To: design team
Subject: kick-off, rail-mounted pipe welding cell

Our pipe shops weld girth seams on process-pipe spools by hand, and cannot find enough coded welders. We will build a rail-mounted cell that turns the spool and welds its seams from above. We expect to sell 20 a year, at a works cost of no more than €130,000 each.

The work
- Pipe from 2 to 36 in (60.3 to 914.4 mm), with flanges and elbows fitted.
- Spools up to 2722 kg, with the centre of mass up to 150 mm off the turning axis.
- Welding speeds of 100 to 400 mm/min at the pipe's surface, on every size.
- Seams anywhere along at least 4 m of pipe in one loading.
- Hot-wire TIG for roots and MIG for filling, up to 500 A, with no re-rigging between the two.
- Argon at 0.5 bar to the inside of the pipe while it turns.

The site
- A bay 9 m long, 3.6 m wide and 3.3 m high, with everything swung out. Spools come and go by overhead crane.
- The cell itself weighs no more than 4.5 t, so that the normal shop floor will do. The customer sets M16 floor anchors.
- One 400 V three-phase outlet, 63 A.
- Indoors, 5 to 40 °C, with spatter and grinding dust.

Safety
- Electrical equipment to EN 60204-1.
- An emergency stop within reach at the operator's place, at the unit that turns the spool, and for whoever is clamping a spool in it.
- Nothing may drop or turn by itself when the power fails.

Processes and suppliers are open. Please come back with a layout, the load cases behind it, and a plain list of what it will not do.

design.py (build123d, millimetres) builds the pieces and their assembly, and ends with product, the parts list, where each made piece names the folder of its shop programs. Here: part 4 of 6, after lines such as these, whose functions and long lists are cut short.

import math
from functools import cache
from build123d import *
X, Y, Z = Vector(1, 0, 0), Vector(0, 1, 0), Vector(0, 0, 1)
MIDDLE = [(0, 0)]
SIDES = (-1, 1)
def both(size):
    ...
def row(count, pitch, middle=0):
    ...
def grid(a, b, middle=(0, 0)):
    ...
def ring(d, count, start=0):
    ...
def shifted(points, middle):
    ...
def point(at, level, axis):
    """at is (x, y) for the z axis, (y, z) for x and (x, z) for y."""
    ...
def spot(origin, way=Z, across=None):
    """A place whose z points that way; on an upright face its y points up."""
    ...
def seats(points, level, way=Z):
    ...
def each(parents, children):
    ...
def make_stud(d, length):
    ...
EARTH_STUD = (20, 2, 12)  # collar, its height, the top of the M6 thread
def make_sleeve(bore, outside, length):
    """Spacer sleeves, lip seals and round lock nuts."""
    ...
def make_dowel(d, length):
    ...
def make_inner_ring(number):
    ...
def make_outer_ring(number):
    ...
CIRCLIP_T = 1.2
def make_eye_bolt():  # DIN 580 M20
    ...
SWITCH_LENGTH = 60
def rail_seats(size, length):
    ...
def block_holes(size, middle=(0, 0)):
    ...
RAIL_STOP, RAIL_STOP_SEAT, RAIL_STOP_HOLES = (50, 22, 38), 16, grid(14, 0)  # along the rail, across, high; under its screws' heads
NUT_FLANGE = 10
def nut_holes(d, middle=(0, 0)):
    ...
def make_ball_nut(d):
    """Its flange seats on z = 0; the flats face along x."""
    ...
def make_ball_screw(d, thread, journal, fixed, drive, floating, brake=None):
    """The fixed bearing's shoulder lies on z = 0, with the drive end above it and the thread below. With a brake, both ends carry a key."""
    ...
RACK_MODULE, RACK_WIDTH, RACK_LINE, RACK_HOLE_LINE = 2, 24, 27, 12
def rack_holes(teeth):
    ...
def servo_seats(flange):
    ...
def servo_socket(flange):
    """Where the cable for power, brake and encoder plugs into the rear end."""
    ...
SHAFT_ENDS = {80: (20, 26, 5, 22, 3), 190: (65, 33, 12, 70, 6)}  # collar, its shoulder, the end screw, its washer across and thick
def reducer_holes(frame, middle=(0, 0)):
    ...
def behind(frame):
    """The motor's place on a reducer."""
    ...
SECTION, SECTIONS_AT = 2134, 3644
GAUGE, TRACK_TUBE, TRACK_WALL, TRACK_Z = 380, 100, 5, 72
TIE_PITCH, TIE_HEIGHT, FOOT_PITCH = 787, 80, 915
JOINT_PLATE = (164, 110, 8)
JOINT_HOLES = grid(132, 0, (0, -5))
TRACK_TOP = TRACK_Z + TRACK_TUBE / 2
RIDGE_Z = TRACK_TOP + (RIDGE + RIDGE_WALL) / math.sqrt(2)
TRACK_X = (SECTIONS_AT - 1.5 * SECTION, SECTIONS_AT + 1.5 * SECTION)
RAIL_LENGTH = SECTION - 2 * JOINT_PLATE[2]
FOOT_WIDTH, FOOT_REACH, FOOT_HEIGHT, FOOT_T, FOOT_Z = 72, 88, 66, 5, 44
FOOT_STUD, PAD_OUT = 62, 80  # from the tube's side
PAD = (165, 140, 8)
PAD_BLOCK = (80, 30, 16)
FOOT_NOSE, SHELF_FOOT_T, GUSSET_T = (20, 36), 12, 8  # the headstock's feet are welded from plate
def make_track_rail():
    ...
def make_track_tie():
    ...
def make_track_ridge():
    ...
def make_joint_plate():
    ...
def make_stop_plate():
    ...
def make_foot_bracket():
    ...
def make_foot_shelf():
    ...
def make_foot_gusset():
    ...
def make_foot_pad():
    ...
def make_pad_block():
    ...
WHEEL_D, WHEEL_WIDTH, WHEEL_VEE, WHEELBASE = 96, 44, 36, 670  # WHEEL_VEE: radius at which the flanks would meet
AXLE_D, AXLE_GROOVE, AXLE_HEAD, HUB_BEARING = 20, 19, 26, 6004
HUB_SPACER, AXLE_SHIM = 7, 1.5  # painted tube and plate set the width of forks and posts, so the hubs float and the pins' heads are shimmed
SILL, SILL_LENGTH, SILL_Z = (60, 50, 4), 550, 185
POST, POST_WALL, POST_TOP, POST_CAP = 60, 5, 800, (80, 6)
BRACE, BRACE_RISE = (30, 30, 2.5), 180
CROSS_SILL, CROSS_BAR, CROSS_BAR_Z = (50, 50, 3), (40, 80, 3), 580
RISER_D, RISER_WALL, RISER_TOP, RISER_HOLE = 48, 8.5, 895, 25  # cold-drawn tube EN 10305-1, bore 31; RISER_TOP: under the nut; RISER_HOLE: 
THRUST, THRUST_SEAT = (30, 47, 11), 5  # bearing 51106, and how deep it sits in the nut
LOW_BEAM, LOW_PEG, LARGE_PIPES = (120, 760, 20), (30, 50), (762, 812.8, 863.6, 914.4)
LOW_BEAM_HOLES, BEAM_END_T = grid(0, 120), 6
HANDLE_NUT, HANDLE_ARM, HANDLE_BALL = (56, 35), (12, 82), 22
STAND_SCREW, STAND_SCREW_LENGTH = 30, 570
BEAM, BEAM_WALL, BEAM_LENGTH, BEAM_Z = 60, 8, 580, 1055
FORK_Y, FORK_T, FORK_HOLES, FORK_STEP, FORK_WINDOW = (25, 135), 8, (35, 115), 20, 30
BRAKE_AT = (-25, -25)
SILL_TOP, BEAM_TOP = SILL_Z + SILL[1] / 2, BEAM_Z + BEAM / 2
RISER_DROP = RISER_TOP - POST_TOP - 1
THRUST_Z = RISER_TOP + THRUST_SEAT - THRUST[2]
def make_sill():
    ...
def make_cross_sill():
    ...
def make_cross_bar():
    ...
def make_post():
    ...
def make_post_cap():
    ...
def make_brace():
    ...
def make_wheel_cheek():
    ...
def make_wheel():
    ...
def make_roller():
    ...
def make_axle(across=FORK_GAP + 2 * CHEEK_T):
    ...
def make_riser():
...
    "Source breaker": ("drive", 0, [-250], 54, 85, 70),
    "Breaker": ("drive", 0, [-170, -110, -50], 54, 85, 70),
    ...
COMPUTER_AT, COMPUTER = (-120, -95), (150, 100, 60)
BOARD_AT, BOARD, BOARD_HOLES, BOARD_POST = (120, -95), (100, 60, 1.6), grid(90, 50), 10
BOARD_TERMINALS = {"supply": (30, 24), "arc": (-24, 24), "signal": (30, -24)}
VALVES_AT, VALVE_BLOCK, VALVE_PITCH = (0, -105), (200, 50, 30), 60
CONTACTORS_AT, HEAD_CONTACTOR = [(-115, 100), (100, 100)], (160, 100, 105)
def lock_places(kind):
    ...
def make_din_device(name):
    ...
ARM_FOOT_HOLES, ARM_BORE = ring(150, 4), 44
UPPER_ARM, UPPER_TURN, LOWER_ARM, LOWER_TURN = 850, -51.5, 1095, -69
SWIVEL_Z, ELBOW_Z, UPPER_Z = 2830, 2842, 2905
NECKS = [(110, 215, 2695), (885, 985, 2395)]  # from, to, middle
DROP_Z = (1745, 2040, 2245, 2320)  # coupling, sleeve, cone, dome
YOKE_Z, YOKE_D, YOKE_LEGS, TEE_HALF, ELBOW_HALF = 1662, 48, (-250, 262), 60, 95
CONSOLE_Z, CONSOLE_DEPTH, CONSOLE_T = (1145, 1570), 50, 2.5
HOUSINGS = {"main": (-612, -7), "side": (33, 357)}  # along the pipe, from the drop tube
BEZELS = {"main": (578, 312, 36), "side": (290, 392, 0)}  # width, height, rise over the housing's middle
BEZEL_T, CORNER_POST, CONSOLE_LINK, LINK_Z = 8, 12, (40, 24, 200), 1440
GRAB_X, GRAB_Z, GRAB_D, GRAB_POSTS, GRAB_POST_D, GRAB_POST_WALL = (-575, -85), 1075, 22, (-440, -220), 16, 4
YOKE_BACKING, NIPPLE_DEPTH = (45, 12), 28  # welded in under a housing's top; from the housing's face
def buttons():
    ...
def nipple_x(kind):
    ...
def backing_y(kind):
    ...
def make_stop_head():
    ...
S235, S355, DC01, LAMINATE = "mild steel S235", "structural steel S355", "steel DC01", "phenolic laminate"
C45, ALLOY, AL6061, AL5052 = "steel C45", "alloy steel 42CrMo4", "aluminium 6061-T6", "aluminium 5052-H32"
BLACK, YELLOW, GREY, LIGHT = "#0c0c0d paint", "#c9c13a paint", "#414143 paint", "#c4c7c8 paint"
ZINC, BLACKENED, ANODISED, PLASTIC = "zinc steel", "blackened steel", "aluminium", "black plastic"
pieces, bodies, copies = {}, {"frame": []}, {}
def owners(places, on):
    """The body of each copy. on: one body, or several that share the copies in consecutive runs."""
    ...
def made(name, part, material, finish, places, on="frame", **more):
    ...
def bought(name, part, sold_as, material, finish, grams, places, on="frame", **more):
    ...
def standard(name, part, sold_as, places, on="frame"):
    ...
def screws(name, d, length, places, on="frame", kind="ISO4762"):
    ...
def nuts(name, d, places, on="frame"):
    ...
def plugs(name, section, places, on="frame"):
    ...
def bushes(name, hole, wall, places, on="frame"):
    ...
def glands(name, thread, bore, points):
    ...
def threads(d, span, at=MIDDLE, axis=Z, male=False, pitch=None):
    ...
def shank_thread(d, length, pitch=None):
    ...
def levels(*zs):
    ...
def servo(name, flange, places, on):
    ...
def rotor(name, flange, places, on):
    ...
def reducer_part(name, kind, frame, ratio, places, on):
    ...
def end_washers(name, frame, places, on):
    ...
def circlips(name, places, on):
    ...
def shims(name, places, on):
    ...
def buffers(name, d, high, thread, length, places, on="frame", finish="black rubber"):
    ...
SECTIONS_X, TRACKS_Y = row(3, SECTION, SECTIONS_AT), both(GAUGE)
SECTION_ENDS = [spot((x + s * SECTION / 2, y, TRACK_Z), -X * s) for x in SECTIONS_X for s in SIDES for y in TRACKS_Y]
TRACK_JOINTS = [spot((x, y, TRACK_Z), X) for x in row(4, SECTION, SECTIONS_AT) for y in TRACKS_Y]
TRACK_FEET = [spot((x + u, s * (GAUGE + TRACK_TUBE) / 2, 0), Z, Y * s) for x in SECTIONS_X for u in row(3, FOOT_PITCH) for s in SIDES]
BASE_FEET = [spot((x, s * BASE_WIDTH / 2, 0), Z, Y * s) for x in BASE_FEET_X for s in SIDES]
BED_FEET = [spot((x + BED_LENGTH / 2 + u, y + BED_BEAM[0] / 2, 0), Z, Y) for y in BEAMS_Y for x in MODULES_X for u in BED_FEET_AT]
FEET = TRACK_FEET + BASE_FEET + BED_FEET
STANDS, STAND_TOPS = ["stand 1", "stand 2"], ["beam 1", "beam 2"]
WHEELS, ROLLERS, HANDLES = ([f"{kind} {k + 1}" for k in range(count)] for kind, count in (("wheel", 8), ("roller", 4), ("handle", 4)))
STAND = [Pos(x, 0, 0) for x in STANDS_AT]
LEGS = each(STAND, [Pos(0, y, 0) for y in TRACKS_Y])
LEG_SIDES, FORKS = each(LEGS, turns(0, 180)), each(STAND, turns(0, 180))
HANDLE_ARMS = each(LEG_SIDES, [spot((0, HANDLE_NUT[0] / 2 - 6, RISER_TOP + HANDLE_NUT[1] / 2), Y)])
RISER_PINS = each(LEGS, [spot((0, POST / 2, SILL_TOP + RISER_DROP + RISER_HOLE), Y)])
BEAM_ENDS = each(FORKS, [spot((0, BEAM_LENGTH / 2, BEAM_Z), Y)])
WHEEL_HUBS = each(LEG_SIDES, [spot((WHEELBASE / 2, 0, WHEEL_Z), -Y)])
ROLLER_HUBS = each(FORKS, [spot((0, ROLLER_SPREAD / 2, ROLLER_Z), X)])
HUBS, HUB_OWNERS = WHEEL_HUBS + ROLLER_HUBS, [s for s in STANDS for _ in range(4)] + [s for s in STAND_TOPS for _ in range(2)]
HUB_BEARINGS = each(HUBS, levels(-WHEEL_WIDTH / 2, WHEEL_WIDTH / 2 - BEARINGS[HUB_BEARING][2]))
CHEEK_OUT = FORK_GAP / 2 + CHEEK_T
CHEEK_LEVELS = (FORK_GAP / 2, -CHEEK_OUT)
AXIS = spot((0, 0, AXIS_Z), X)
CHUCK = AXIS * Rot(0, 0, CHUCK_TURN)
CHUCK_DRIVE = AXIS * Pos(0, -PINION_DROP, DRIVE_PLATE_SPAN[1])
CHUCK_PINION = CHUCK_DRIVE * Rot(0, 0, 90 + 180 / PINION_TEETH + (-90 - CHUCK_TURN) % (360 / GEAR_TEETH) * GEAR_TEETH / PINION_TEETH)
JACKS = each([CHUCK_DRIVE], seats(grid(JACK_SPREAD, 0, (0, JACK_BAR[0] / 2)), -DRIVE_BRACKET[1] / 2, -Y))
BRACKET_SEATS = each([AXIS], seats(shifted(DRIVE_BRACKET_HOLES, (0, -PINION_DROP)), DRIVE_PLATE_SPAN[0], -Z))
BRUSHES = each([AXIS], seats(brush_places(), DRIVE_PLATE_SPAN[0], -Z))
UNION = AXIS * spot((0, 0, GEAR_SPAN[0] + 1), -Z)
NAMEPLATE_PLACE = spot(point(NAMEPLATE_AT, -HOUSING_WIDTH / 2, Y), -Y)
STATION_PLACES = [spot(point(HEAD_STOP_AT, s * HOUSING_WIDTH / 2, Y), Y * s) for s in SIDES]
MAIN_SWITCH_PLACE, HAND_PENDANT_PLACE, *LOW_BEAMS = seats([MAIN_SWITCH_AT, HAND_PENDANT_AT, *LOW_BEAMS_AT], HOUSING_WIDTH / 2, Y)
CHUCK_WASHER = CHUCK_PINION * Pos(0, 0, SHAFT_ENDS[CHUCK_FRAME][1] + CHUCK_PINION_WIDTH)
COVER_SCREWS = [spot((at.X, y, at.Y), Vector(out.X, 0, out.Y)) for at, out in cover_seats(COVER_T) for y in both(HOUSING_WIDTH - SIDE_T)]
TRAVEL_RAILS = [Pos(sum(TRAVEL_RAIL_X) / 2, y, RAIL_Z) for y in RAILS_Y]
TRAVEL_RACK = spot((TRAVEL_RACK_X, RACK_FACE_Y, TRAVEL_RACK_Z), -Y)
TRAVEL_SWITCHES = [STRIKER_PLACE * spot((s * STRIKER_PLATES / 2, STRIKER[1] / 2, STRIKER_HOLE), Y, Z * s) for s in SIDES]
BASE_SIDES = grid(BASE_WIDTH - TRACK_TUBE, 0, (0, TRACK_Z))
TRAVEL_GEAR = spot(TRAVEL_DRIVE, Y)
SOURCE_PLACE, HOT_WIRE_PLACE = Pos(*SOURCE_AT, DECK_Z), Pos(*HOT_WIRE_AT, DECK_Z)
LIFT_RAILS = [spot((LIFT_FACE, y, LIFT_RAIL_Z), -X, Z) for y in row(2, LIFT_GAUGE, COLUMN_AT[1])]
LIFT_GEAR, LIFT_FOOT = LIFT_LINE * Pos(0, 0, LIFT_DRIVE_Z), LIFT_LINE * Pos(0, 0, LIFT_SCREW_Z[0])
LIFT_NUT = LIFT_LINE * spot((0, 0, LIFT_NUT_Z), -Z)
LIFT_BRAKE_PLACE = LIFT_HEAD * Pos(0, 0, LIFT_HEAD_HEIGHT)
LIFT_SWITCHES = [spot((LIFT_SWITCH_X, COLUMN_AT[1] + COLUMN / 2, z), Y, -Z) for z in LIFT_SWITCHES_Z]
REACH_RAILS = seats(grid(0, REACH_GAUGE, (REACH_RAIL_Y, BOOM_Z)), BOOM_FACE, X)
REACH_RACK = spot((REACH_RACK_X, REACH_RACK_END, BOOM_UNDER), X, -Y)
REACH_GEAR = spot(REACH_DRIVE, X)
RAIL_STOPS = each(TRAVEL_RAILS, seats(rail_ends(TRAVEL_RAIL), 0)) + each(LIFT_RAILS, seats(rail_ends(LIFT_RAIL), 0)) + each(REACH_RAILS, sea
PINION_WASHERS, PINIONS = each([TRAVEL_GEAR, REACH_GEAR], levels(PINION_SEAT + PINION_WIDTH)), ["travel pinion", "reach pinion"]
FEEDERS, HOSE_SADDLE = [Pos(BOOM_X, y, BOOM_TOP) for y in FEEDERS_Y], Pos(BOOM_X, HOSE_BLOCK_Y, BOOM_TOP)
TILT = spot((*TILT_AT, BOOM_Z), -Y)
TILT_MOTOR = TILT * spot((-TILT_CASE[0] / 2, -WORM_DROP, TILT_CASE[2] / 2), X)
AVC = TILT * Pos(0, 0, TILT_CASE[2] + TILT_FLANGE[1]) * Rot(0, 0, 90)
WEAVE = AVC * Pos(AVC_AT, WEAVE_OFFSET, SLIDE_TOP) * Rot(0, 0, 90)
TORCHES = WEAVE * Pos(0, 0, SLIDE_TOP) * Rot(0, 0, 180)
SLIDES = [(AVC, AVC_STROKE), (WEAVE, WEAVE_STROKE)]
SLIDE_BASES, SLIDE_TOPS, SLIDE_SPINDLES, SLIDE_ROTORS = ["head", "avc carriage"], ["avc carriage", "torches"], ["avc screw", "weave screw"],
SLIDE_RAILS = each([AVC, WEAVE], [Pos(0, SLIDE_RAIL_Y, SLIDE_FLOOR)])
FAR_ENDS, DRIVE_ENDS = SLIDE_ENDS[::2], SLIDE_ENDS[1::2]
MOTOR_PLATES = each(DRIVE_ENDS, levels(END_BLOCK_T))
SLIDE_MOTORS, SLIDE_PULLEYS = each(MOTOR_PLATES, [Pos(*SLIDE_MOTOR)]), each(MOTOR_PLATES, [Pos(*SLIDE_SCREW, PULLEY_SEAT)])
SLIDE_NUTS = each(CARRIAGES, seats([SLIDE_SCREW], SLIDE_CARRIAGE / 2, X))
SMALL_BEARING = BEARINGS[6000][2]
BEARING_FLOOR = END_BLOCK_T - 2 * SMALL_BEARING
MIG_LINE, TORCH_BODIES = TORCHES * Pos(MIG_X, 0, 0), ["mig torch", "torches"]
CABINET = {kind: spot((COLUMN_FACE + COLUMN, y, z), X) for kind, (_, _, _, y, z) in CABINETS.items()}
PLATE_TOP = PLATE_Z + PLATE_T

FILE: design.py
EARTH_STUDS = [
    spot(point(HEAD_EARTH_AT, HOUSING_WIDTH / 2, Y), Y), spot(point(BED_EARTH_AT, BED_Y[0] + BED_BEAM[0], Y), Y), spot((*DECK_EARTH_AT, DECK_UNDER), -Z), spot((BOOM_X, BOOM_EARTH_Y, BOOM_UNDER), -Z),
    *(CABINET[kind] * spot((SHEET - w / 2, EARTH_INSET[1] - h / 2, depth - EARTH_INSET[2]), X) for kind, (w, h, depth, _, _) in CABINETS.items()),
    *(CABINET[kind] * spot((EARTH_INSET[0] - w / 2, EARTH_INSET[1] - h / 2, depth + DOOR_FACE - SHEET), -Z) for kind, (w, h, depth, _, _) in CABINETS.items())]
EARTHED = ["Far wall-1", "Bed beam-1", "Deck-1", "Boom-1", "Drive cabinet-1", "Small cabinet-1", "Small cabinet-2", "Drive door-1", "Small door-1", "Small door-2"]
EARTH_BODIES = ["frame", "frame", "carriage", "boom", *6 * ["carriage"]]
BOARD_PLACE = CABINET["control"] * Pos(*BOARD_AT, PLATE_TOP + BOARD_POST)

UPPER = Pos(*COLUMN_AT) * Rot(0, 0, UPPER_TURN)
LOWER = UPPER * Pos(UPPER_ARM, 0, 0) * Rot(0, 0, LOWER_TURN - UPPER_TURN)
DROP = LOWER * Pos(LOWER_ARM, 0, 0)
CONSOLE = Pos(DROP.position)
CONSOLE_FACE = -NIPPLE_DEPTH
HOUSING = {kind: CONSOLE * spot((sum(xs) / 2, CONSOLE_FACE, sum(CONSOLE_Z) / 2), Y) for kind, xs in HOUSINGS.items()}
SCREEN = {kind: place * Pos(0, BEZELS[kind][2], 0) for kind, place in HOUSING.items()}
CONTROLS = each([HOUSING["main"]], seats(buttons(), 0, -Z))
LINK = CONSOLE * Pos((HOUSINGS["main"][1] + HOUSINGS["side"][0]) / 2, CONSOLE_FACE + CONSOLE_DEPTH / 2, LINK_Z)
GRAB_PLACES = [(x, CONSOLE_FACE + 22) for x in GRAB_POSTS]
BACKINGS = {kind: place * spot((0, backing_y(kind), CONSOLE_DEPTH - YOKE_BACKING[0] / 2), X, -Z) for kind, place in HOUSING.items()}


def tube_ends(points, span):
    """Both ends of tubes that lie along x."""
    return [spot((x, *at), X * s) for at in points for x, s in zip(span, SIDES)]


def in_cabinets(places, level, kinds=CABINETS, over=False):
    """places gives the points of one cabinet; over: the level counts from its rim."""
    return [CABINET[kind] * Pos(*at, level + over * CABINETS[kind][2]) for kind in kinds for at in places(kind)]


def in_middle(level, *kinds, over=False):
    return in_cabinets(lambda kind: MIDDLE, level, kinds, over)


def on_plate(kind, points, lift=0):
    return each([CABINET[kind]], seats(points, PLATE_TOP + lift))


def din_devices(name, sold_as, grams):
    kind, rail, xs = DIN_DEVICES[name][:3]
    return bought(name, make_din_device(name), sold_as, "PC", "light grey plastic", grams, on_plate(kind, [(x, DIN_RAILS[kind][1][rail][1]) for x in xs]), "carriage")


def slide_screw(name, k):
    stroke = SLIDES[k][1]
    part = make_ball_screw(12, 2 * slide_room(stroke) + END_BLOCK_T - SMALL_BEARING, 10, 3 * SMALL_BEARING, (8, 19), SMALL_BEARING)
    return bought(name, part, f"ball screw 12 x 4 with nut, stroke {stroke}", "steel", "steel", stroke + 120, [DRIVE_ENDS[k] * Pos(*SLIDE_SCREW, BEARING_FLOOR)], SLIDE_SPINDLES[k], threads=threads(10, (2 * SMALL_BEARING, 3 * SMALL_BEARING), male=True, pitch=0.75))


def slide_nut(name, k):
    return bought(name, make_ball_nut(12), f"ball screw 12 x 4 with nut, stroke {SLIDES[k][1]}", "steel", "steel", 150, [SLIDE_NUTS[k]], SLIDE_TOPS[k])


LOCKS = in_cabinets(lock_places, DOOR_FACE, over=True)

MAIN_BEARING, ROTARY_UNION = "crossed roller bearing 210 x 380 x 40, with mounting holes", "rotary union for purge gas, M24"
POWER_SOURCE, STOP_STATION = "multi-process welding power source 500 A, 400 V 3 phase, with water cooler and flow guard", "emergency stop station, 2 NC"
LIFT_BALL_SCREW, LIFT_PAIR = "ball screw 25 x 5 with nut and safety nut", "angular contact bearings 7204, matched pair"
LIFT_BRAKE_UNIT, THRUST_BEARING = "spring-applied brake 24 V 11 W, 4 Nm", "thrust ball bearing 51106"
ISOLATOR, HAND_PENDANT_UNIT = "enclosed lockable main switch 400 V 63 A, 4 poles", "hand pendant 24 V with enabling key and emergency stop, 2 NC"
MIG_SLIDE_UNIT = f"linear actuator with guide and servo motor, stroke {MIG_STROKE[1] - MIG_STROKE[0]}, 24 V 60 W, 100 N, with brake and controller"
TILT_UNIT, TIG_TORCH = f"low-backlash worm reducer {TILT_RATIO}:1, centre distance {WORM_DROP}, 70 Nm, 140 peak, with clamp hub and output flange", "water-cooled machine TIG torch 500 A, with hot-wire guide"
FEEDER_UNIT, CAMERA_UNIT = "four-roll wire feeder 42 V 100 W", "weld camera 24 V 5 W on a jointed arm"
PENDANT_ARM, STOP_BUTTON, SELECTOR = "pendant support arm with friction joints and rotation limiters, 60 kg", "emergency stop button 22 mm, 2 NC", "selector switch 22 mm, 3 positions"
PUSH_BUTTON, MONITORS = "push button 22 mm", {"main": "panel monitor 24 in with touch screen, 24 V 30 W", "side": "panel monitor 15 in, 24 V 15 W"}

# Cap screws with several uses, by size: the use, its places and the bodies that carry it
CAP_SCREWS = {
    (4, 12): [
        ("Stop station screw", each(STATION_PLACES, seats(STATION_HOLES, 4)), "frame"),
        ("Slide motor screw", each(SLIDE_MOTORS, servo_seats(40)), SLIDE_BASES),
    ],
    (4, 16): [
        ("Brush cap screw", each(BRUSHES, seats(BRUSH_CAP_HOLES, HOLDER_SPAN[1] + BRUSH_CAP_T)), "frame"),
        ("Motor plate screw", each(MOTOR_PLATES, seats(END_PLATE_HOLES, MOTOR_PLATE_T)), SLIDE_BASES),
    ],
    (5, 12): [
        ("Main switch screw", each([MAIN_SWITCH_PLACE], seats(MAIN_SWITCH_HOLES, 4)), "frame"),
        ("AVC base screw", each([AVC], seats(SLIDE_MOUNT, SLIDE_FLOOR - 6)), "head"),
        ("Weave base screw", each([WEAVE], seats(shifted(SLIDE_MOUNT, (-WEAVE_OFFSET, 0)), SLIDE_FLOOR - 6)), "avc carriage"),
    ],
    (5, 16): [
        ("Bearing cap screw", each([LIFT_FOOT], seats(LIFT_CAP_HOLES, LIFT_CAP_T)), "carriage"),
        ("Lift brake screw", each([LIFT_BRAKE_PLACE], seats(LIFT_BRAKE_HOLES, LIFT_BRAKE[2])), "carriage"),
        ("Tilt motor screw", each([TILT_MOTOR], servo_seats(60)), "boom"),
        ("Slide end screw", [slide * seat for slide, stroke in SLIDES for seat in seats(end_screws(stroke), 6, -Z)], SLIDE_BASES),
        ("Frame arm screw", each([TORCHES], seats(arm_screws(FRAME_KINK), 5, -Z)), "torches"),
        ("MIG slide screw", each([MIG_LINE], seats(MIG_SLIDE_HOLES, MIG_SLIDE_Z[0])), "torches"),
    ],
    (6, 12): [
        ("Chain screw", seats(chain_screws(0), CHAIN_FLOOR + 14) + seats(chain_screws(1), CHAIN_TOP - 4, -Z), ["frame", "carriage"]),
        ("Tongue screw", each(LOCKS, [spot((0, 0, -LOCK_DEPTH - 4), -Z)]), "carriage"),
    ],
    (6, 16): [
        ("Switch plate screw", each(TRAVEL_SWITCHES + LIFT_SWITCHES, seats(SWITCH_HOLES, SWITCH_PLATE[2])), "carriage"),
        ("Feeder screw", each(FEEDERS, seats(FEEDER_HOLES, 8)), "boom"),
        ("AVC rail screw", each(SLIDE_RAILS[:1], rail_seats(SLIDE_GUIDE, slide_rail(AVC_STROKE))), "head"),
        ("Weave rail screw", each(SLIDE_RAILS[1:], rail_seats(SLIDE_GUIDE, slide_rail(WEAVE_STROKE))), "avc carriage"),
        ("Link screw", [LINK * seat for s in SIDES for seat in seats(grid(0, CONSOLE_LINK[2] - 40), s * (CONSOLE_LINK[0] / 2 + CONSOLE_T), X * s)], "console"),
    ],
    (6, 20): [
        ("Axis motor screw", each(each([TRAVEL_GEAR, LIFT_GEAR, REACH_GEAR], [behind(80)]), servo_seats(80)), ["carriage", "carriage", "saddle"]),
        ("Reach rail screw", each(REACH_RAILS, rail_seats(25, REACH_RAIL)), "boom"),
        ("Hose saddle screw", each([HOSE_SADDLE], seats(HOSE_BLOCK_HOLES, 12)), "boom"),
    ],
    (6, 25): [
        ("Holder screw", each(BRUSHES, seats(HOLDER_HOLES, 12)), "frame"),
        ("Rail stop screw", each(RAIL_STOPS, seats(RAIL_STOP_HOLES, RAIL_STOP_SEAT)), ["frame", "carriage", "boom"]),
        ("Travel rack screw", each([TRAVEL_RACK], seats(rack_holes(TRAVEL_RACK_TEETH), RACK_WIDTH - 7)), "frame"),
        ("Lift rail screw", each(LIFT_RAILS, rail_seats(25, LIFT_RAIL)), "carriage"),
        ("Lift nut screw", each([LIFT_NUT], seats(nut_holes(25), NUT_FLANGE)), "saddle"),
    ],
    (6, 30): [
        ("Reducer screw", each([TRAVEL_GEAR, LIFT_GEAR, REACH_GEAR], seats(reducer_holes(80), SHELF_T)), ["carriage", "carriage", "saddle"]),
        ("Saddle screw", seats([p for at in lift_blocks() for p in block_holes(25, at)] + nut_block_screws(), SADDLE_FRONT, -X), "saddle"),
        ("Reach block screw", seats([p for at in reach_blocks() for p in block_holes(25, at)], SADDLE_BACK, X), "saddle"),
        ("Reach rack screw", each([REACH_RACK], seats(rack_holes(REACH_RACK_TEETH), RACK_WIDTH - 7)), "boom"),
        ("Clamp foot screw", each([TORCHES], seats(clamp_screws(), 0, -Z)), "torches"),
    ],
    (8, 25): [
        ("Return ring screw", each([CHUCK], seats(RING_HOLES, GEAR_SPAN[0] - RETURN_RING[2], -Z)), "spindle"),
        ("Travel rail screw", each(TRAVEL_RAILS, rail_seats(30, TRAVEL_RAIL)), "frame"),
        ("Tilt case screw", each([TILT], seats(TILT_HOLES, -TILT_BRACKET_T, -Z)), "boom"),
        ("Arm foot screw", seats(shifted(ARM_FOOT_HOLES, COLUMN_AT), COLUMN_TOP + 12), "carriage"),
    ],
    (8, 30): [
        ("Low beam screw", each(LOW_BEAMS, seats(LOW_BEAM_HOLES, LOW_BEAM[2])), "frame"),
        ("Chuck motor screw", each([CHUCK_DRIVE * behind(CHUCK_FRAME)], servo_seats(130)), "frame"),
        ("Cabinet screw", in_cabinets(cabinet_holes, PLATE_TOP), "carriage"),
    ],
    (12, 40): [
        ("Spindle screw", each([CHUCK], seats(MAIN_INNER_HOLES, SPINDLE_FLANGE[1] - 13)), "spindle"),
        ("Deck screw", seats(deck_screws(), DECK_Z), "carriage"),
    ],
}


def cap_screws(d, length):
    """One piece for all the uses of a size. Each use keeps its list of copies, for the steps of assembly."""
    name, uses = f"Cap screw M{d}x{length}", CAP_SCREWS[d, length]
    shapes = screws(name, d, length, chained(places for _, places, _ in uses), chained(owners(places, on) for _, places, on in uses))
    listed = iter(copies[name].items())
    for use, places, _ in uses:
        copies[use] = dict(next(listed) for _ in places)
    return shapes


# ---------------------------------------------------------------- Joins and steps of assembly

@cache
def room(copy):
    return copies[copy.rsplit("-", 1)[0]][copy].bounding_box()


def touch(a, b):
    p, q = room(a), room(b)
    return all(lo < hi + 0.3 for lo, hi in zip((*p.min, *q.min), (*q.max, *p.max)))


def joined(how, first, *others):
    """Joins each copy of the first piece to those of the others that it touches."""
    return [[a, b, how] for a in copies[first] for name in others for b in copies[name] if touch(a, b)]


def parts_of(unit):
    return [name for name, entry in pieces.items() if entry.get("bought") == unit]


def put(*entries, share=(0, 1)):
    """Steps for pieces, in turn. An entry is a name, or names that go in together, with the way they come from and their travel.

    Without a way, a piece comes along its own z; with -1, against it. share: the k-th of n equal parts of the copies.
    """
    steps = []
    for entry in entries:
        names, way, travel = (*entry, None)[:3] if isinstance(entry, tuple) else (entry, 1, None)
        names = [names] if isinstance(names, str) else names
        sets = []
        for name in names:
            listed = list(copies[name])
            for copy in listed[len(listed) * share[0] // share[1]:len(listed) * (share[0] + 1) // share[1]]:
                own = way if isinstance(way, Vector) else copies[name][copy].location.z_axis.direction * way
                same = [s for s in sets if (s[0] - own).length < 1e-3 and (len(names) > 1 or not any(touch(copy, other) for other in s[1]))]
                same[0][1].append(copy) if same else sets.append((own, [copy]))
        for own, together in sets:
            length = max(sum(abs(a * b) for a, b in zip(room(copy).size, own)) for copy in together)
            steps.append({"put": together, "from": [round(v, 5) for v in own], "travel": travel or round(length + 5)})
    return steps


def group(name, steps, *path):
    """Builds a group aside and brings it in; the path runs from its place outward."""
    return [{"group": name, "steps": steps}, {"put": ["@" + name], "path": [list(move) for move in path]}]


def chained(lists):
    return [step for steps in lists for step in steps]


def foot_steps(k):
    return group(f"foot {k + 1}", put("Foot pad", ("Pad block", Z), "Levelling stud", ("Levelling nut", Z, 50), share=(k, len(FEET))), -Z * 80) + put(("Foot lock nut", 1, 70), share=(k, len(FEET)))


def hub_steps(k):
    """Wheels first, then rollers: bearings into the hub, the hub between its cheeks, the axle through all."""
    hub = ("Wheel", (k, len(WHEELS))) if k < len(WHEELS) else ("Roller", (k - len(WHEELS), len(ROLLERS)))
    rings = chained(put((["Hub outer ring", "Hub inner ring"], side), share=(2 * k + n, len(HUB_BEARINGS))) for n, side in enumerate(SIDES))
    return group(f"hub {k + 1}", put(hub[0], share=hub[1]) + rings, Z * 110) + put(("Hub spacer", Z, 70), ("Axle shim", 1, 12), "Axle", ("Axle circlip", -1, 12), share=(k, len(HUBS)))


def stand_steps(k):
    share, pair = (k, len(STANDS)), (2 * k, 2 * k + 1)
    frame = put(("Sill", Z), ("Cross sill", Z), "Post", ("Cross bar", X), ("Brace", Y, 70), "Post cap", ("Wheel cheek", Z), share=share)
    wheels = chained(hub_steps(4 * k + n) for n in range(4)) + put("Wheel brake", "Riser", ("Pin shim", 1, 12), "Riser pin", ("Pin circlip", -1, 12), share=share)
    handles = chained(group(f"handle {n + 1}", put("Handle nut", "Handle arm", "Handle ball", (parts_of(THRUST_BEARING), -Z), share=(n, len(HANDLES))), Z * 50) for n in pair)
    forks = chained(group(f"fork {n + 1}", put("Fork foot", ("Fork cheek", Z), ("Fork guard", Z), share=(n, len(FORKS))), Z * 30) for n in pair)
    beam = put(("Stand beam", Z), ("Stand screw", -1, 70), "Beam end", "Height scale", "Beam end bolt", share=share) + forks + put(("Fork screw", 1, 110), share=share)
    rollers = chained(hub_steps(len(WHEELS) + n) for n in pair)
    return group(STANDS[k], frame + wheels + handles + group(STAND_TOPS[k], beam + rollers, Z * 450), Z * 100)


def earth_steps(*numbers):
    return chained(put("Earth stud", ("Earth nut", 1, 15), share=(k, len(EARTH_STUDS))) for k in numbers)


def reducer_set(name):
    return [name, name + " input", name + " output"]


def motor_steps(k):
    return put("Reducer screw", (["Axis motor", "Axis rotor"], -1, 60), ("Axis motor screw", 1, 190), share=(k, 3))


def stop_steps(k):
    """Travel, lift, reach."""
    return put("Rail stop", "Rail stop screw", share=(k, 3)) + (put("Rail buffer", share=(k - 1, 2)) if k else [])


def pinion_steps(k, name):
    return put(name) + put("Pinion washer", "Pinion bolt", share=(k, len(PINIONS)))


def switch_steps(k):
    """Travel and lift have their switches on plates, reach in the saddle."""
    plates = put("Switch plate", "Switch plate screw", share=(k, 2)) if k < 2 else []
    return plates + put(("Limit switch", -1), ("Switch nut", 1, 60), share=(k, 3))


def slide_steps(k, name):
    share, along = (k, 2), SLIDES[k][0].x_axis.direction
    bearing = lambda n: put((["Slide outer ring", "Slide inner ring"], along, 30), share=(3 * k + n, 6))
    end = lambda n: put("Slide end", "Slide buffer", share=(2 * k + n, 4))
    return (put(f"{name} base", f"{name} base screw", (f"{name} rail", 1, 60), f"{name} rail screw")
            + put(("Slide block", along, 300), "Slide carriage", "Slide block screw", share=share)
            + group(f"{name} far end", end(0) + bearing(0), -along * 50)
            + put(([f"{name} screw", f"{name} nut"], along, 450)) + put(("Slide nut screw", 1, 240), share=share)
            + group(f"{name} drive end", end(1) + bearing(1) + bearing(2), along * 80)
            + put("Slide end screw", ("Slide lock nut", 1, 35), ("Motor plate", 1, 35), "Motor plate screw", (["Slide motor", "Slide rotor"], -1, 40), "Slide motor screw", "Screw pulley", "Motor pulley", share=share)
            + [{"put": [f"Slide belt-{k + 1}"], "in_place": "wound"}]
            + put("Belt cover", "Belt cover screw", share=share) + put((f"{name} cover", 1, 20)) + put("Slide cover screw", share=share))


def door_steps(k, door, gasket, share, locks):
    inside = chained(put("Door lock", ("Door lock nut", -1, 40), ("Lock tongue", -1, 20), "Tongue screw", share=(n, len(LOCKS))) for n in locks)
    return group(f"door {k + 1}", put(door, share=share) + put(("Door hinge", -Y), share=(k, len(CABINETS))) + earth_steps(7 + k) + put((gasket, -1, 20), share=share) + inside, Z * 35, X * 60)


def hinge(name, on, moves, place, **more):
    """A joint about, or along, the z of a place."""
    return {"name": name, "type": "hinge", "on": on, "moves": moves, "at": list(place.position), "axis": list(place.z_axis.direction), **more}


def slide(name, on, moves, place, stroke, **more):
    return {**hinge(name, on, moves, place, **more), "type": "slide", "range": list(stroke)}


def couple(follows, drive, ratio, a, b, **more):
    return {"follows": follows, "drive": drive, "between": [a, b], **({"ratio": ratio} if ratio else {}), **more}


def stops(joint, stroke, *pairs):
    return [{"joint": joint, "at": at, "between": pair.split(", ")} for at, pair in zip(stroke, pairs)]


def drive(joint, motor, rated, peak, speed):
    return {"joint": joint, "by": [motor, motor.replace("motor", "rotor")], "rated": rated, "peak": peak, "speed": speed, "brake": True}


# ---------------------------------------------------------------- Cable ways

LANES = ring(50, 8) + ring(16, 2)
LIVE_CORES, CORE_D, CORE_PITCH = ("L1", "L2", "L3", "N"), 10, 12  # the mains goes through the chain in single cores, which bear its bend
WELD_LEAD, RETURN_LEAD, HOT_WIRE_LEAD = 22, 15, 12  # across: welding cable H01N2-D of 120, 50 and 35 mm2
CHAIN_LANES = {**dict(zip(LIVE_CORES, row(4, CORE_PITCH, -36.5))), "PE": -60, "motor": -47, "third return": -20, "earth": -6.5, "far return": 11, "near return": 11, "stop": 28, "sense": 34.5, "argon": 45.5, "mixed gas": 55.5, "purge": 65.5}
CHAIN_LAYERS = {**dict.fromkeys((*LIVE_CORES, "near return"), -10), **dict.fromkeys(("earth", "PE", "motor", "far return", "third return"), 10)}  # inside and outside of the shelves
CONTACTOR_POLES = dict(zip(("plus", "minus", "torch", "work"), row(4, 40)))
EARTH = "#8db52a rubber"
COLUMN_MOUTHS = {
    "foot": spot((*COLUMN_AT, DECK_UNDER), -Z), "cap": spot((*COLUMN_AT, COLUMN_TOP)),
    **{name: spot((COLUMN_AT[0], COLUMN_AT[1] + COLUMN / 2, z), Y) for name, z in zip(("low", "high"), COLUMN_OUTLETS)},
    **{kind: place * Pos(*cabinet_duct(kind), PLATE_TOP) for kind, place in CABINET.items()}}


def run(body, *points, place=Pos()):
    """Points of a cable on one body; a point may be followed by the cable's direction there."""
    out = []
    for p in points:
        way = [list((place * spot(p[:3], p[3])).z_axis.direction)] if len(p) > 3 else []
        out.append([body, list((place * Pos(*p[:3])).position), *way])
    return out


def back(points):
    return [[body, at, *([-v for v in way] for way in ways)] for body, at, *ways in points[::-1]]


def cable(d, *runs, finish="black rubber"):
    return {"d": d, "finish": finish, "through": chained(runs)}


def through_column(start, end, lane):
    at = (0, 0) if "cap" in (start, end) else LANES[lane]
    a, b = (COLUMN_MOUTHS[name] for name in (start, end))
    up = Z * math.copysign(1, b.position.Z - a.position.Z)
    inside = [(*shifted([LANES[lane]], COLUMN_AT)[0], z, up) for z in (a.position.Z + 110 * up.Z, b.position.Z - 110 * up.Z)]
    return run("carriage", (*at, 0, -Z), place=a) + run("carriage", *inside) + run("carriage", (*at, 0, Z), place=b)


def to_drive(size, k):
    (x, y), (_, h, d) = DRIVES_AT[size][k], DRIVE_SIZES[size]
    return run("carriage", (x, -30, PLATE_TOP + 145, Y), (x, y - h / 2, PLATE_TOP + d - 15, Y), place=CABINET["drive"])


def to_unit(kind, at, size, aside=0):
    """From the duct to the terminals on the side that faces it."""
    s = math.copysign(1, at[1] - cabinet_duct(kind)[1])
    x, y = at[0] + aside, at[1] - s * size[1] / 2
    return run("carriage", (x, y - 35 * s, PLATE_TOP + max(45, 0.6 * size[2])), (x, y, PLATE_TOP + size[2] / 2, Y * s), place=CABINET[kind])


def to_device(name, k=0, aside=0):
    kind, rail, xs, *size = DIN_DEVICES[name]
    return to_unit(kind, (xs[k], DIN_RAILS[kind][1][rail][1]), size, aside)


def to_contactor(k, pole=None):
    """The MIG torch's first, then the TIG torch's; without a pole, to its coil."""
    return to_unit("gas", CONTACTORS_AT[k], HEAD_CONTACTOR, CONTACTOR_POLES.get(pole, 0))


def between_contactors(pole):
    (a, y), (b, _) = shifted(CONTACTORS_AT, (CONTACTOR_POLES[pole], -HEAD_CONTACTOR[1] / 2))
    z = PLATE_TOP + HEAD_CONTACTOR[2] / 2
    return run("carriage", (a, y, z, -Y), ((a + b) / 2, y - (b - a) / 2, z + WELD_LEAD, X), (b, y, z, Y), place=CABINET["gas"])


def to_valve(k, aside):
    return to_unit("gas", VALVES_AT, VALVE_BLOCK, row(3, VALVE_PITCH)[k] + aside)


def to_computer(aside):
    return to_unit("control", COMPUTER_AT, COMPUTER, aside)


def to_main_switch(aside):
    _, h, d = MAIN_SWITCH
    return run("frame", (aside, -h / 2 - 90, d / 2, Y), (aside, -h / 2, d / 2, Y), place=MAIN_SWITCH_PLACE)


def to_stud(k):
    return run(EARTH_BODIES[k], (0, 0, 40, -Z), (0, 0, EARTH_STUD[2], -Z), place=EARTH_STUDS[k])


def to_board(terminal, aside=0):
    x, y = BOARD_TERMINALS[terminal]
    s = math.copysign(1, y)
    return run("carriage", (x + aside, 55 * s, 25), (x + aside, y + 4 * s, 6, -Y * s), place=BOARD_PLACE)


def to_servo(body, place, flange):
    return run(body, (0, 0, servo_socket(flange)[2] - 25, Z), (*servo_socket(flange), Z), place=place)


def from_switch(body, k):
    return run(body, (0, 0, -SWITCH_LENGTH, -Z), (0, 0, -SWITCH_LENGTH - 25, -Z), place=copies["Limit switch"][f"Limit switch-{k}"].location)


def through_gland(k):
    x, z = (LARGE_GLANDS[:3] + SMALL_GLANDS + LARGE_GLANDS[3:])[k]
    return run("frame", (x, HOUSING_WIDTH / 2 - 30, z, Y), (x, HOUSING_WIDTH / 2 + 30, z, Y), (x + 40, 600 + 15 * k, 130), (x + 200, 660 + 15 * k, 12, X))


def over_floor(name):
    lane, up = CHAIN_LANES[name], CORE_PITCH * (CHAIN_LAYERS.get(name, 0) < 0)
    return run("frame", (-160, 720 + lane, 12 + up, X), (-40 - lane, 840, 12 + up, Y), (-40 - lane, TROUGH_Y - 130, 12 + up, Y), (BED_X[0] - 10, TROUGH_Y + lane, CHAIN_FLOOR + 14 + up, X))


def through_chain(name):
    """Its tail turns toward the column's foot."""
    y, middle, end = TROUGH_Y + CHAIN_LANES[name], (CHAIN_FLOOR + CHAIN_TOP) / 2, CHAIN_ENDS_X[1] - CHAIN_TAB
    layer = CHAIN_LAYERS.get(name, 0)
    r, tail = CHAIN_R + layer, [(end - 120, y - 80, middle + 20 + layer, -Y), (end - 70, COLUMN_AT[1] - 10, middle + layer)]
    return (run("frame", (CHAIN_ENDS_X[0] - 150, y, middle - r + 5, X), (CHAIN_ENDS_X[0], y, middle - r + 5, X), (CHAIN_ENDS_X[0] + CHAIN_PITCH, y, middle - r, X), (CHAIN_LOOP_X, y, middle - r, X))
            + run("carriage", (CHAIN_LOOP_X + r, y, middle, Z), (CHAIN_LOOP_X, y, middle + r, -X), (end, y, middle + r - 3, -X), *tail))


def to_carriage(name, cabinet, lane):
    return over_floor(name) + through_chain(name) + through_column("foot", cabinet, lane)


def through_deck(lane):
    at = shifted([LANES[lane]], DECK_DUCT_AT)[0]
    return run("carriage", (at[0], at[1] - 200, SKIRT_Z - 40, Y), (*at, DECK_Z, Z))


def to_source(name):
    (x, z), rear = SOURCE_SOCKETS[name], SOURCE[1] / 2 + 12
    return run("carriage", (-400, rear, 60 + 25 * list(SOURCE_SOCKETS).index(name)), (x - 70, rear + 80, z - 40), (x, rear, z, -Y), place=SOURCE_PLACE)


def to_hot_wire(x, z):
    return run("carriage", (x - 90, HOT_WIRE[1] / 2 + 100, z - 60), (x, HOT_WIRE[1] / 2, z, -Y), place=HOT_WIRE_PLACE)


def to_feeder(k, lane, high):
    """From the column's upper outlet to a feeder's rear."""
    y = FEEDERS_Y[k] + FEEDER[1] / 2
    return service_loop(lane) + run("boom", (2480, y + 190, BOOM_TOP + high - 110), (2415, y + 160, BOOM_TOP + high - 15), (BOOM_X + 20, y + 70, BOOM_TOP + high, -Y), (BOOM_X + 20, y, BOOM_TOP + high, -Y))


def service_loop(lane):
    u, v = LANES[lane]
    return run("carriage", (COLUMN_AT[0] - 20 + u, 1420 + v, 2400), (2540 + u, 1520 + v, 1900, -Z))


def through_boom(port, lane, to_y):
    x, y = BOOM_X + lane, BOOM_PORTS_Y[port]
    return run("boom", (x, y, BOOM_UNDER, Z), (x, y - 110, BOOM_Z, -Y), (x, to_y + 110, BOOM_Z, -Y))

def into_boom(loop, port, lane, to_y):
    return service_loop(loop) + run("boom", (BOOM_X + lane + 90, BOOM_PORTS_Y[port], 1560)) + through_boom(port, lane, to_y)


def out_of_boom(k):
    x = BOOM_X + HOSE_OUTLETS[k][0]
    return run("boom", (x, HOSE_BLOCK_Y, BOOM_TOP - 10, Z), (x, HOSE_BLOCK_Y, BOOM_TOP + HOSE_BLOCK[2] + 10, Z))


def to_screen(kind):
    return run("console", (nipple_x(kind), (BEZELS[kind][1] - 120) / 2, NIPPLE_DEPTH, -Y), place=SCREEN[kind])


def through_pendant(kind):
    (_, a1, high), (b0, _, low) = NECKS
    leg = YOKE_LEGS[kind == "side"]
    along = X * math.copysign(1, leg)
    return (run("upper arm", (0, 0, SWIVEL_Z + 30, Z), (50, 0, UPPER_Z, X), (UPPER_ARM - 50, 0, UPPER_Z - 10, X), (UPPER_ARM, 0, ELBOW_Z + 10, -Z), place=UPPER)
            + run("lower arm", (0, 0, high + 70, -Z), (50, 0, high + 21, X), (a1, 0, high - 10), (b0, 0, low + 10), (LOWER_ARM - 40, 0, low - 20), (LOWER_ARM, 0, DROP_Z[3], -Z), place=LOWER)
            + run("console", (0, 0, YOKE_Z + 40, -Z), (40 * along.X, 0, YOKE_Z, along), (leg - 40 * along.X, 0, YOKE_Z, along), (leg, 0, YOKE_Z - 40, -Z), (leg, 0, CONSOLE_Z[1] - 20, -Z), place=CONSOLE))


if __name__ == "__main__":
    assembly = Compound(children=[
        # Track
        *made("Track rail", make_track_rail(), S355, BLACK, [spot((x - RAIL_LENGTH / 2, y, TRACK_Z), X) for x in SECTIONS_X for y in TRACKS_Y]),  # Track rail
        *made("Track tie", make_track_tie(), S355, BLACK, [spot((x + u, (TRACK_TUBE - GAUGE) / 2, TRACK_Z), Y) for x in SECTIONS_X for u in row(3, TIE_PITCH)]),  # Track tie
        *made("Track ridge", make_track_ridge(), S235, "#5c5c5e paint", [spot((x - SECTION / 2, y, RIDGE_Z), X) * Rot(0, 0, -135) for x in SECTIONS_X for y in TRACKS_Y]),  # Track ridge
        *made("Joint plate", make_joint_plate(), S235, BLACK, SECTION_ENDS),  # Joint plate
        *made("Stop plate", make_stop_plate(), S235, BLACK, [spot((x, y, TRACK_Z), X * s) for x, s in zip(TRACK_X, SIDES) for y in TRACKS_Y]),  # Stop plate
        *screws("Joint bolt", 10, 30, each(TRACK_JOINTS, seats(JOINT_HOLES, JOINT_PLATE[2])), kind="ISO4017"),  # Joint bolt
        *nuts("Joint nut", 10, each(TRACK_JOINTS, seats(JOINT_HOLES, -JOINT_PLATE[2], -Z))),  # Joint nut
        *made("Foot bracket", make_foot_bracket(), S355, BLACK, each(TRACK_FEET + BED_FEET, levels(FOOT_Z))),  # Foot bracket
        *made("Foot shelf", make_foot_shelf(), S355, BLACK, each(BASE_FEET, levels(FOOT_Z))),  # Foot shelf
        *made("Foot gusset", make_foot_gusset(), S355, BLACK, each(BASE_FEET, [spot((0, y, FOOT_Z), -Y) for y in (GUSSET_T - FOOT_WIDTH / 2, FOOT_WIDTH / 2)])),  # Foot gusset
        *made("Foot pad", make_foot_pad(), S235, BLACK, each(FEET, [Pos(PAD_OUT, 0, 0)])),  # Foot pad
        *made("Pad block", make_pad_block(), S235, "steel", each(FEET, [spot((FOOT_STUD, 0, PAD[2] + PAD_BLOCK[2] / 2), Y)])),  # Pad block
        *screws("Levelling stud", 16, 65, each(FEET, [Pos(FOOT_STUD, 0, PAD[2] + 65)]), kind="ROD"),  # Levelling stud
        *nuts("Levelling nut", 16, each(FEET, [spot((FOOT_STUD, 0, FOOT_Z), -Z)])),  # Levelling nut
        *nuts("Foot lock nut", 16, [foot * Pos(FOOT_STUD, 0, FOOT_Z + t) for feet, t in ((TRACK_FEET, FOOT_T), (BASE_FEET, SHELF_FOOT_T), (BED_FEET, FOOT_T)) for foot in feet]),  # Foot lock nut

        # Pipe stands
        *made("Sill", make_sill(), S355, YELLOW, each(LEGS, [spot((-SILL_LENGTH / 2, 0, SILL_Z), X)]), STANDS),  # Sill
        *made("Cross sill", make_cross_sill(), S355, YELLOW, each(STAND, [spot((0, (SILL[0] - GAUGE) / 2, SILL_Z), Y)]), STANDS),  # Cross sill
        *made("Cross bar", make_cross_bar(), S355, YELLOW, each(STAND, [spot((0, (POST - GAUGE) / 2, CROSS_BAR_Z), Y)]), STANDS),  # Cross bar
        *made("Post", make_post(), S355, YELLOW, each(LEGS, levels(SILL_TOP)), STANDS),  # Post
        *made("Post cap", make_post_cap(), S235, YELLOW, each(LEGS, levels(POST_TOP - POST_CAP[1])), STANDS),  # Post cap
        *made("Brace", make_brace(), S355, YELLOW, each(LEG_SIDES, [spot((POST / 2 + BRACE_RISE, 0, SILL_TOP), Z - X, Z + X)]), STANDS),  # Brace
        *made("Wheel cheek", make_wheel_cheek(), S235, YELLOW, each(WHEEL_HUBS, levels(*CHEEK_LEVELS)), STANDS),  # Wheel cheek
        *made("Wheel", make_wheel(), C45, ZINC, each(WHEEL_HUBS, levels(-WHEEL_WIDTH / 2)), WHEELS),  # Wheel
        *made("Roller", make_roller(), C45, ZINC, each(ROLLER_HUBS, levels(-WHEEL_WIDTH / 2)), ROLLERS),  # Roller
        *standard("Hub outer ring", make_outer_ring(HUB_BEARING), f"BEARING {HUB_BEARING}", HUB_BEARINGS, WHEELS + ROLLERS),  # Hub outer ring
        *standard("Hub inner ring", make_inner_ring(HUB_BEARING), f"BEARING {HUB_BEARING}", HUB_BEARINGS, HUB_OWNERS),  # Hub inner ring
        *bought("Hub spacer", make_sleeve(AXLE_D + 0.2, 26, HUB_SPACER), f"spacer sleeve 20 x 26 x {HUB_SPACER}", "steel", ZINC, 12, each(HUBS, levels(-WHEEL_WIDTH / 2 - HUB_SPACER, WHEEL_WIDTH / 2)), HUB_OWNERS),  # Hub spacer
        *made("Axle", make_axle(), C45, ZINC, each(HUBS, levels(CHEEK_OUT + AXLE_SHIM)), HUB_OWNERS),  # Axle
        *shims("Axle shim", each(HUBS, levels(CHEEK_OUT)), HUB_OWNERS),  # Axle shim
        *circlips("Axle circlip", each(HUBS, levels(-CHEEK_OUT - CIRCLIP_T - 0.05)), HUB_OWNERS),  # Axle circlip
        *screws("Wheel brake", 8, 20, each(WHEEL_HUBS[1::2], [Pos(*BRAKE_AT, WHEEL_WIDTH / 2 + 20)]), STANDS, "ISO4017"),  # Wheel brake
        *made("Riser", make_riser(), S355, ZINC, each(LEGS, levels(SILL_TOP + RISER_DROP)), STANDS),  # Riser
        *made("Riser pin", make_riser_pin(), C45, ZINC, each(RISER_PINS, levels(AXLE_SHIM)), STANDS),  # Riser pin
        *shims("Pin shim", RISER_PINS, STANDS),  # Pin shim
        *circlips("Pin circlip", each(RISER_PINS, levels(-POST - CIRCLIP_T - 0.05)), STANDS),  # Pin circlip
        *bought("Thrust lower ring", make_thrust_ring(False), THRUST_BEARING, "bearing steel 100Cr6", "steel", 30, each(LEGS, levels(THRUST_Z)), STANDS),  # Thrust lower ring
        *bought("Thrust upper ring", make_thrust_ring(True), THRUST_BEARING, "bearing steel 100Cr6", "steel", 33, each(LEGS, levels(THRUST_Z + THRUST[2] / 2)), HANDLES),  # Thrust upper ring
        *made("Handle nut", make_handle_nut(), S355, YELLOW, each(LEGS, levels(RISER_TOP)), HANDLES),  # Handle nut
        *made("Handle arm", make_handle_arm(), S355, YELLOW, HANDLE_ARMS, HANDLES),  # Handle arm
        *bought("Handle ball", make_handle_ball(), "ball knob 22, bore 12", "bakelite", YELLOW, 6, each(HANDLE_ARMS, levels(HANDLE_ARM[1])), HANDLES),  # Handle ball
        *bought("Stand screw", make_stud(STAND_SCREW, STAND_SCREW_LENGTH), "threaded rod DIN 976 M30 x 570", "steel", "steel", 2650, each(LEGS, levels(BEAM_TOP - BEAM_WALL)), STAND_TOPS, threads=shank_thread(STAND_SCREW, STAND_SCREW_LENGTH)),  # Stand screw
        *made("Stand beam", make_stand_beam(), S355, YELLOW, each(STAND, [spot((0, 0, BEAM_Z), Y)]), STAND_TOPS),  # Stand beam
        *made("Height scale", make_height_scale(), S235, YELLOW, each(STAND, [spot((BEAM / 2, 0, BEAM_Z + 10), X)]), STAND_TOPS),  # Height scale
        *made("Beam end", make_beam_end(), S235, YELLOW, BEAM_ENDS, STAND_TOPS),  # Beam end
        *screws("Beam end bolt", 16, 20, each(BEAM_ENDS, levels(BEAM_END_T)), STAND_TOPS, "ISO4017"),  # Beam end bolt
        *made("Fork foot", make_fork_foot(), S235, ZINC, each(FORKS, levels(BEAM_TOP)), STAND_TOPS),  # Fork foot
        *made("Fork cheek", make_fork_cheek(), S235, ZINC, each(FORKS, [spot((x, 0, BEAM_TOP), X) for x in CHEEK_LEVELS]), STAND_TOPS),  # Fork cheek
        *made("Fork guard", make_fork_guard(), S235, ZINC, each(FORKS, [spot((0, FORK_Y[1], BEAM_TOP), -Y)]), STAND_TOPS),  # Fork guard
        *screws("Fork screw", 8, 16, each(FORKS, seats([(0, y) for y in FORK_HOLES], BEAM_TOP + FORK_T)), STAND_TOPS, "ISO4017"),  # Fork screw

        # Headstock
        *made("Base side", make_base_side(), S355, BLACK, seats(BASE_SIDES, BASE_X[0], X)),  # Base side
        *plugs("Base plug", (TRACK_TUBE, TRACK_TUBE, TRACK_WALL), tube_ends(BASE_SIDES, BASE_X)),  # Base plug
        *made("Base cross", make_base_cross(), S355, BLACK, seats([(x, TRACK_Z) for x in BASE_CROSS_X], TRACK_TUBE - BASE_WIDTH / 2, Y)),  # Base cross
        *made("Base link", make_base_link(), S355, BLACK, seats(grid(GAUGE, 0, (0, TRACK_Z)), BASE_CROSS_X[1] + TRACK_TUBE / 2, X)),  # Base link
        *made("Base plate", make_base_plate(), S235, BLACK, levels(TRACK_TOP)),  # Base plate
        *made("Buffer bar", make_buffer_bar(), S235, BLACK, [spot((BUFFER_BAR_X, 0, FLOOR_Z + BUFFER_BAR / 2), -Y)]),  # Buffer bar
        *buffers("Headstock buffer", 30, 30, 8, 10, seats(grid(GAUGE, 0, (0, FLOOR_Z + BUFFER_BAR / 2)), BUFFER_BAR_X + BUFFER_BAR / 2, X), finish="light grey rubber"),  # Headstock buffer
        *made("Front wall", make_front_wall(), S235, GREY, [AXIS * Pos(0, 0, -FRONT_T)]),  # Front wall
        *made("Near wall", make_near_wall(), S235, GREY, [spot((0, SIDE_T - HOUSING_WIDTH / 2, 0), -Y)]),  # Near wall
        *made("Far wall", make_far_wall(), S235, GREY, [spot((0, HOUSING_WIDTH / 2, 0), -Y)]),  # Far wall
        *made("Roof", make_roof(), S235, GREY, levels(HOUSING_TOP - SIDE_T)),  # Roof
        *made("Rear sill", make_rear_sill(), S355, GREY, [spot((REAR_SILL[0] / 2 - HOUSING_LENGTH, SIDE_T - HOUSING_WIDTH / 2, FLOOR_Z + REAR_SILL[1] / 2), Y)]),  # Rear sill
        *made("Housing lug", make_housing_lug(), S235, BLACK, seats(grid(HOUSING_WIDTH + LUG[0], 0, (0, FLOOR_Z + LUG[1] / 2)), 0, X)),  # Housing lug
        *standard("Housing washer", make_sleeve(21, 37, 3), "ISO7089 M20", seats(lug_bolts(), FLOOR_Z + LUG[1])),  # Housing washer
        *screws("Housing bolt", 20, 100, seats(lug_bolts(), FLOOR_Z + LUG[1] + 3), kind="ISO4017"),  # Housing bolt
        *made("Back cover", make_back_cover(), DC01, GREY, [spot((-HOUSING_LENGTH - COVER_T, 0, SHOULDER_Z), X)]),  # Back cover
        *screws("Cover screw", 5, 12, COVER_SCREWS, kind="ISO7380"),  # Cover screw
        *bought("Eye bolt", make_eye_bolt(), "eye bolt DIN 580 M20, 1200 kg", "steel", BLACKENED, 420, [spot(point(EYE_AT, s * HOUSING_WIDTH / 2, Y), Y * s, Z) for s in SIDES], threads=shank_thread(20, 30)),  # Eye bolt
        *nuts("Eye bolt nut", 20, [spot(point(EYE_AT, s * (HOUSING_WIDTH / 2 - SIDE_T), Y), -Y * s) for s in SIDES]),  # Eye bolt nut
        *made("Nameplate", make_nameplate(), AL5052, ANODISED, [NAMEPLATE_PLACE]),  # Nameplate
        *screws("Nameplate screw", 4, 8, each([NAMEPLATE_PLACE], seats(nameplate_holes(), 2)), kind="ISO7380"),  # Nameplate screw
        *glands("Large gland", 25, 17.5, LARGE_GLANDS),  # Large gland
        *glands("Small gland", 16, 9, SMALL_GLANDS),  # Small gland
        *bought("Pedal socket", make_pedal_socket(), "panel socket M20 x 1.5, 4 poles, 24 V", "PA6", PLASTIC, 20, seats([PEDAL_SOCKET], 0, X), threads=shank_thread(20, 10, 1.5)),  # Pedal socket
        *bushes("Station bush", STATION_DUCT, SIDE_T - 2, each(STATION_PLACES, [spot((0, 0, -SIDE_T), -Z)])),  # Station bush
        *bought("Mains plug", make_mains_plug(), "industrial plug 400 V 63 A, 5 poles", "PA6", "red plastic", 750, [spot((*PLUG_AT, PLUG_D / 2), -X)]),  # Mains plug
        *bought("Stop station", make_stop_station(), STOP_STATION, "PC", "yellow plastic", 180, STATION_PLACES),  # Stop station
        *bought("Stop station head", make_stop_head(), STOP_STATION, "PC", "red plastic", 20, each(STATION_PLACES, levels(STATION[2] - 9))),  # Stop station head
        *bought("Hand pendant", make_hand_pendant(), HAND_PENDANT_UNIT, "PA6", "yellow plastic", 450, [HAND_PENDANT_PLACE]),  # Hand pendant
        *standard("Hand pendant magnet", make_magnet(), "MAGNET {}x{}".format(*MAGNET), [HAND_PENDANT_PLACE]),  # Hand pendant magnet
        *bought("Hand pendant head", make_stop_head(), HAND_PENDANT_UNIT, "PC", "red plastic", 20, [HAND_PENDANT_PLACE * Pos(0, 55, HAND_PENDANT[2] - 9)]),  # Hand pendant head
        *bought("Main switch", make_main_switch(), ISOLATOR, "PC", "light grey plastic", 1100, [MAIN_SWITCH_PLACE]),  # Main switch
        *bought("Main switch handle", make_main_switch_handle(), ISOLATOR, "PA6", "red plastic", 70, [MAIN_SWITCH_PLACE * Pos(0, 0, MAIN_SWITCH[2])]),  # Main switch handle
        *made("Low beam", make_low_beam(), S355, YELLOW, LOW_BEAMS),  # Low beam
        *made("Low peg", make_low_peg(), S355, YELLOW, each(LOW_BEAMS, seats(grid(0, GAUGE), LOW_BEAM[2]))),  # Low peg

        # Spindle and its drive
        *bought("Main outer ring", make_main_outer_ring(), MAIN_BEARING, "steel", "steel", 11500, [AXIS * Pos(0, 0, -MAIN_RECESS)]),  # Main outer ring
        *bought("Main inner ring", make_main_inner_ring(), MAIN_BEARING, "steel", "steel", 10500, [CHUCK * Pos(0, 0, -MAIN_RECESS)], "spindle", threads=threads(12, (MAIN_WIDTH, 0), MAIN_INNER_HOLES)),  # Main inner ring
        *screws("Outer ring screw", 12, 45, each([AXIS], seats(MAIN_OUTER_HOLES, MAIN_WIDTH - MAIN_RECESS - 13))),  # Outer ring screw
        *bought("Spindle seal", make_sleeve(MAIN_BORE, SEAL_OD, SEAL_WIDTH), "shaft seal 210 x 240 x 15", "rubber NBR", "black rubber", 190, [AXIS * Pos(0, 0, -MAIN_RECESS - 2 - SEAL_WIDTH)]),  # Spindle seal
        *made("Spindle", make_spindle(), C45, BLACKENED, [CHUCK], "spindle"),  # Spindle
        *standard("Dowel", make_dowel(*DOWEL), "ISO2338 12x32", each([CHUCK], seats(GEAR_DOWEL, GEAR_SPAN[1] + DOWEL[1] / 2, -Z) + seats(CHUCK_DOWEL, NOSE_END - DOWEL[1] / 2)), "spindle"),  # Dowel
        *made("Bull gear", make_bull_gear(), C45, "steel", [CHUCK * Pos(0, 0, GEAR_SPAN[0])], "spindle"),  # Bull gear
        *screws("Gear screw", 16, 75, each([CHUCK], seats(GEAR_HOLES, GEAR_SPAN[0], -Z)), "spindle"),  # Gear screw
        *made("Return ring", make_return_ring(), "copper", "copper", [CHUCK * Pos(0, 0, GEAR_SPAN[0] - RETURN_RING[2])], "spindle"),  # Return ring
        *bought("Union stem", make_union_stem(), ROTARY_UNION, "steel", "steel", 150, [UNION], "spindle", threads=shank_thread(24, 16)),  # Union stem
        *bought("Union body", make_union_body(), ROTARY_UNION, "brass", "brass", 450, [UNION]),  # Union body
        *bought("Purge nipple", make_purge_nipple(), "hose nipple 9, M24", "brass", "brass", 110, [CHUCK * Pos(0, 0, NOSE_END)], "spindle", threads=shank_thread(24, 16)),  # Purge nipple
        *made("Pillar", make_pillar(), S235, GREY, each([AXIS], seats(PILLARS, -FRONT_T, -Z))),  # Pillar
        *made("Drive plate", make_drive_plate(), S235, GREY, [AXIS * Pos(0, 0, DRIVE_PLATE_SPAN[0])]),  # Drive plate
        *screws("Drive plate screw", 16, 50, each([AXIS], seats(PILLARS, DRIVE_PLATE_SPAN[0], -Z))),  # Drive plate screw
        *made("Jack bar", make_jack_bar(), S235, GREY, [AXIS * spot((0, JACK_Y, DRIVE_PLATE_SPAN[1] + JACK_BAR[0] / 2), X, -Z)]),  # Jack bar
        *made("Guide bar", make_guide_bar(), S235, GREY, each([CHUCK_DRIVE], [spot((x, 0, JACK_BAR[0] / 2), Y) for x in both(DRIVE_BRACKET[0] + JACK_BAR[0] + 0.2)])),  # Guide bar
        *screws("Jack bolt", 10, 55, each(JACKS, levels(55)), kind="ISO4017"),  # Jack bolt
        *nuts("Jack nut", 10, each(JACKS, levels(JACK_BAR[1] / 2 - JACK_Y - PINION_DROP - DRIVE_BRACKET[1] / 2))),  # Jack nut
        *made("Drive bracket", make_drive_bracket(), S235, GREY, [CHUCK_DRIVE]),  # Drive bracket
        *standard("Bracket washer", make_sleeve(17, 30, 3), "ISO7089 M16", BRACKET_SEATS),  # Bracket washer
        *screws("Bracket screw", 16, 40, each(BRACKET_SEATS, levels(3))),  # Bracket screw
        *reducer_part("Chuck reducer", "case", CHUCK_FRAME, CHUCK_RATIO, [CHUCK_DRIVE], "frame"),  # Chuck reducer
        *reducer_part("Chuck reducer input", "input", CHUCK_FRAME, CHUCK_RATIO, [CHUCK_DRIVE], "chuck rotor"),  # Chuck reducer input
        *reducer_part("Chuck reducer output", "output", CHUCK_FRAME, CHUCK_RATIO, [CHUCK_PINION], "chuck pinion"),  # Chuck reducer output
        *screws("Chuck reducer screw", 12, 35, each([CHUCK_DRIVE], seats(reducer_holes(CHUCK_FRAME), DRIVE_BRACKET[2]))),  # Chuck reducer screw
        *made("Chuck pinion", make_chuck_pinion(), ALLOY, "steel", [CHUCK_PINION * Pos(0, 0, SHAFT_ENDS[CHUCK_FRAME][1])], "chuck pinion"),  # Chuck pinion
        *end_washers("Chuck pinion washer", CHUCK_FRAME, [CHUCK_WASHER], "chuck pinion"),  # Chuck pinion washer
        *screws("Chuck pinion bolt", 12, 25, [CHUCK_WASHER * Pos(0, 0, SHAFT_ENDS[CHUCK_FRAME][4])], "chuck pinion", "ISO4017"),  # Chuck pinion bolt
        *servo("Chuck motor", 130, [CHUCK_DRIVE * behind(CHUCK_FRAME)], "frame"),  # Chuck motor
        *rotor("Chuck rotor", 130, [CHUCK_DRIVE * behind(CHUCK_FRAME)], "chuck rotor"),  # Chuck rotor
        *made("Brush holder", make_brush_holder(), LAMINATE, PLASTIC, BRUSHES),  # Brush holder
        *bought("Return brush", make_dowel(BRUSH_D, BRUSH_LENGTH), "copper-graphite brush 30 x 45 with braid of 50 mm2, 300 A", "copper", "copper", 190, each(BRUSHES, levels(HOLDER_SPAN[1] - BRUSH_SPRING[2] - BRUSH_LENGTH))),  # Return brush
        *made("Brush spring", make_brush_spring(), "spring steel", "steel", each(BRUSHES, levels(HOLDER_SPAN[1] - BRUSH_SPRING[2]))),  # Brush spring
        *made("Brush cap", make_brush_cap(), "copper", "copper", each(BRUSHES, levels(HOLDER_SPAN[1]))),  # Brush cap
        *screws("Return terminal", 10, 20, each(BRUSHES, [Pos(*BRUSH_TERMINAL, HOLDER_SPAN[1] + BRUSH_CAP_T)]), kind="ISO4017"),  # Return terminal
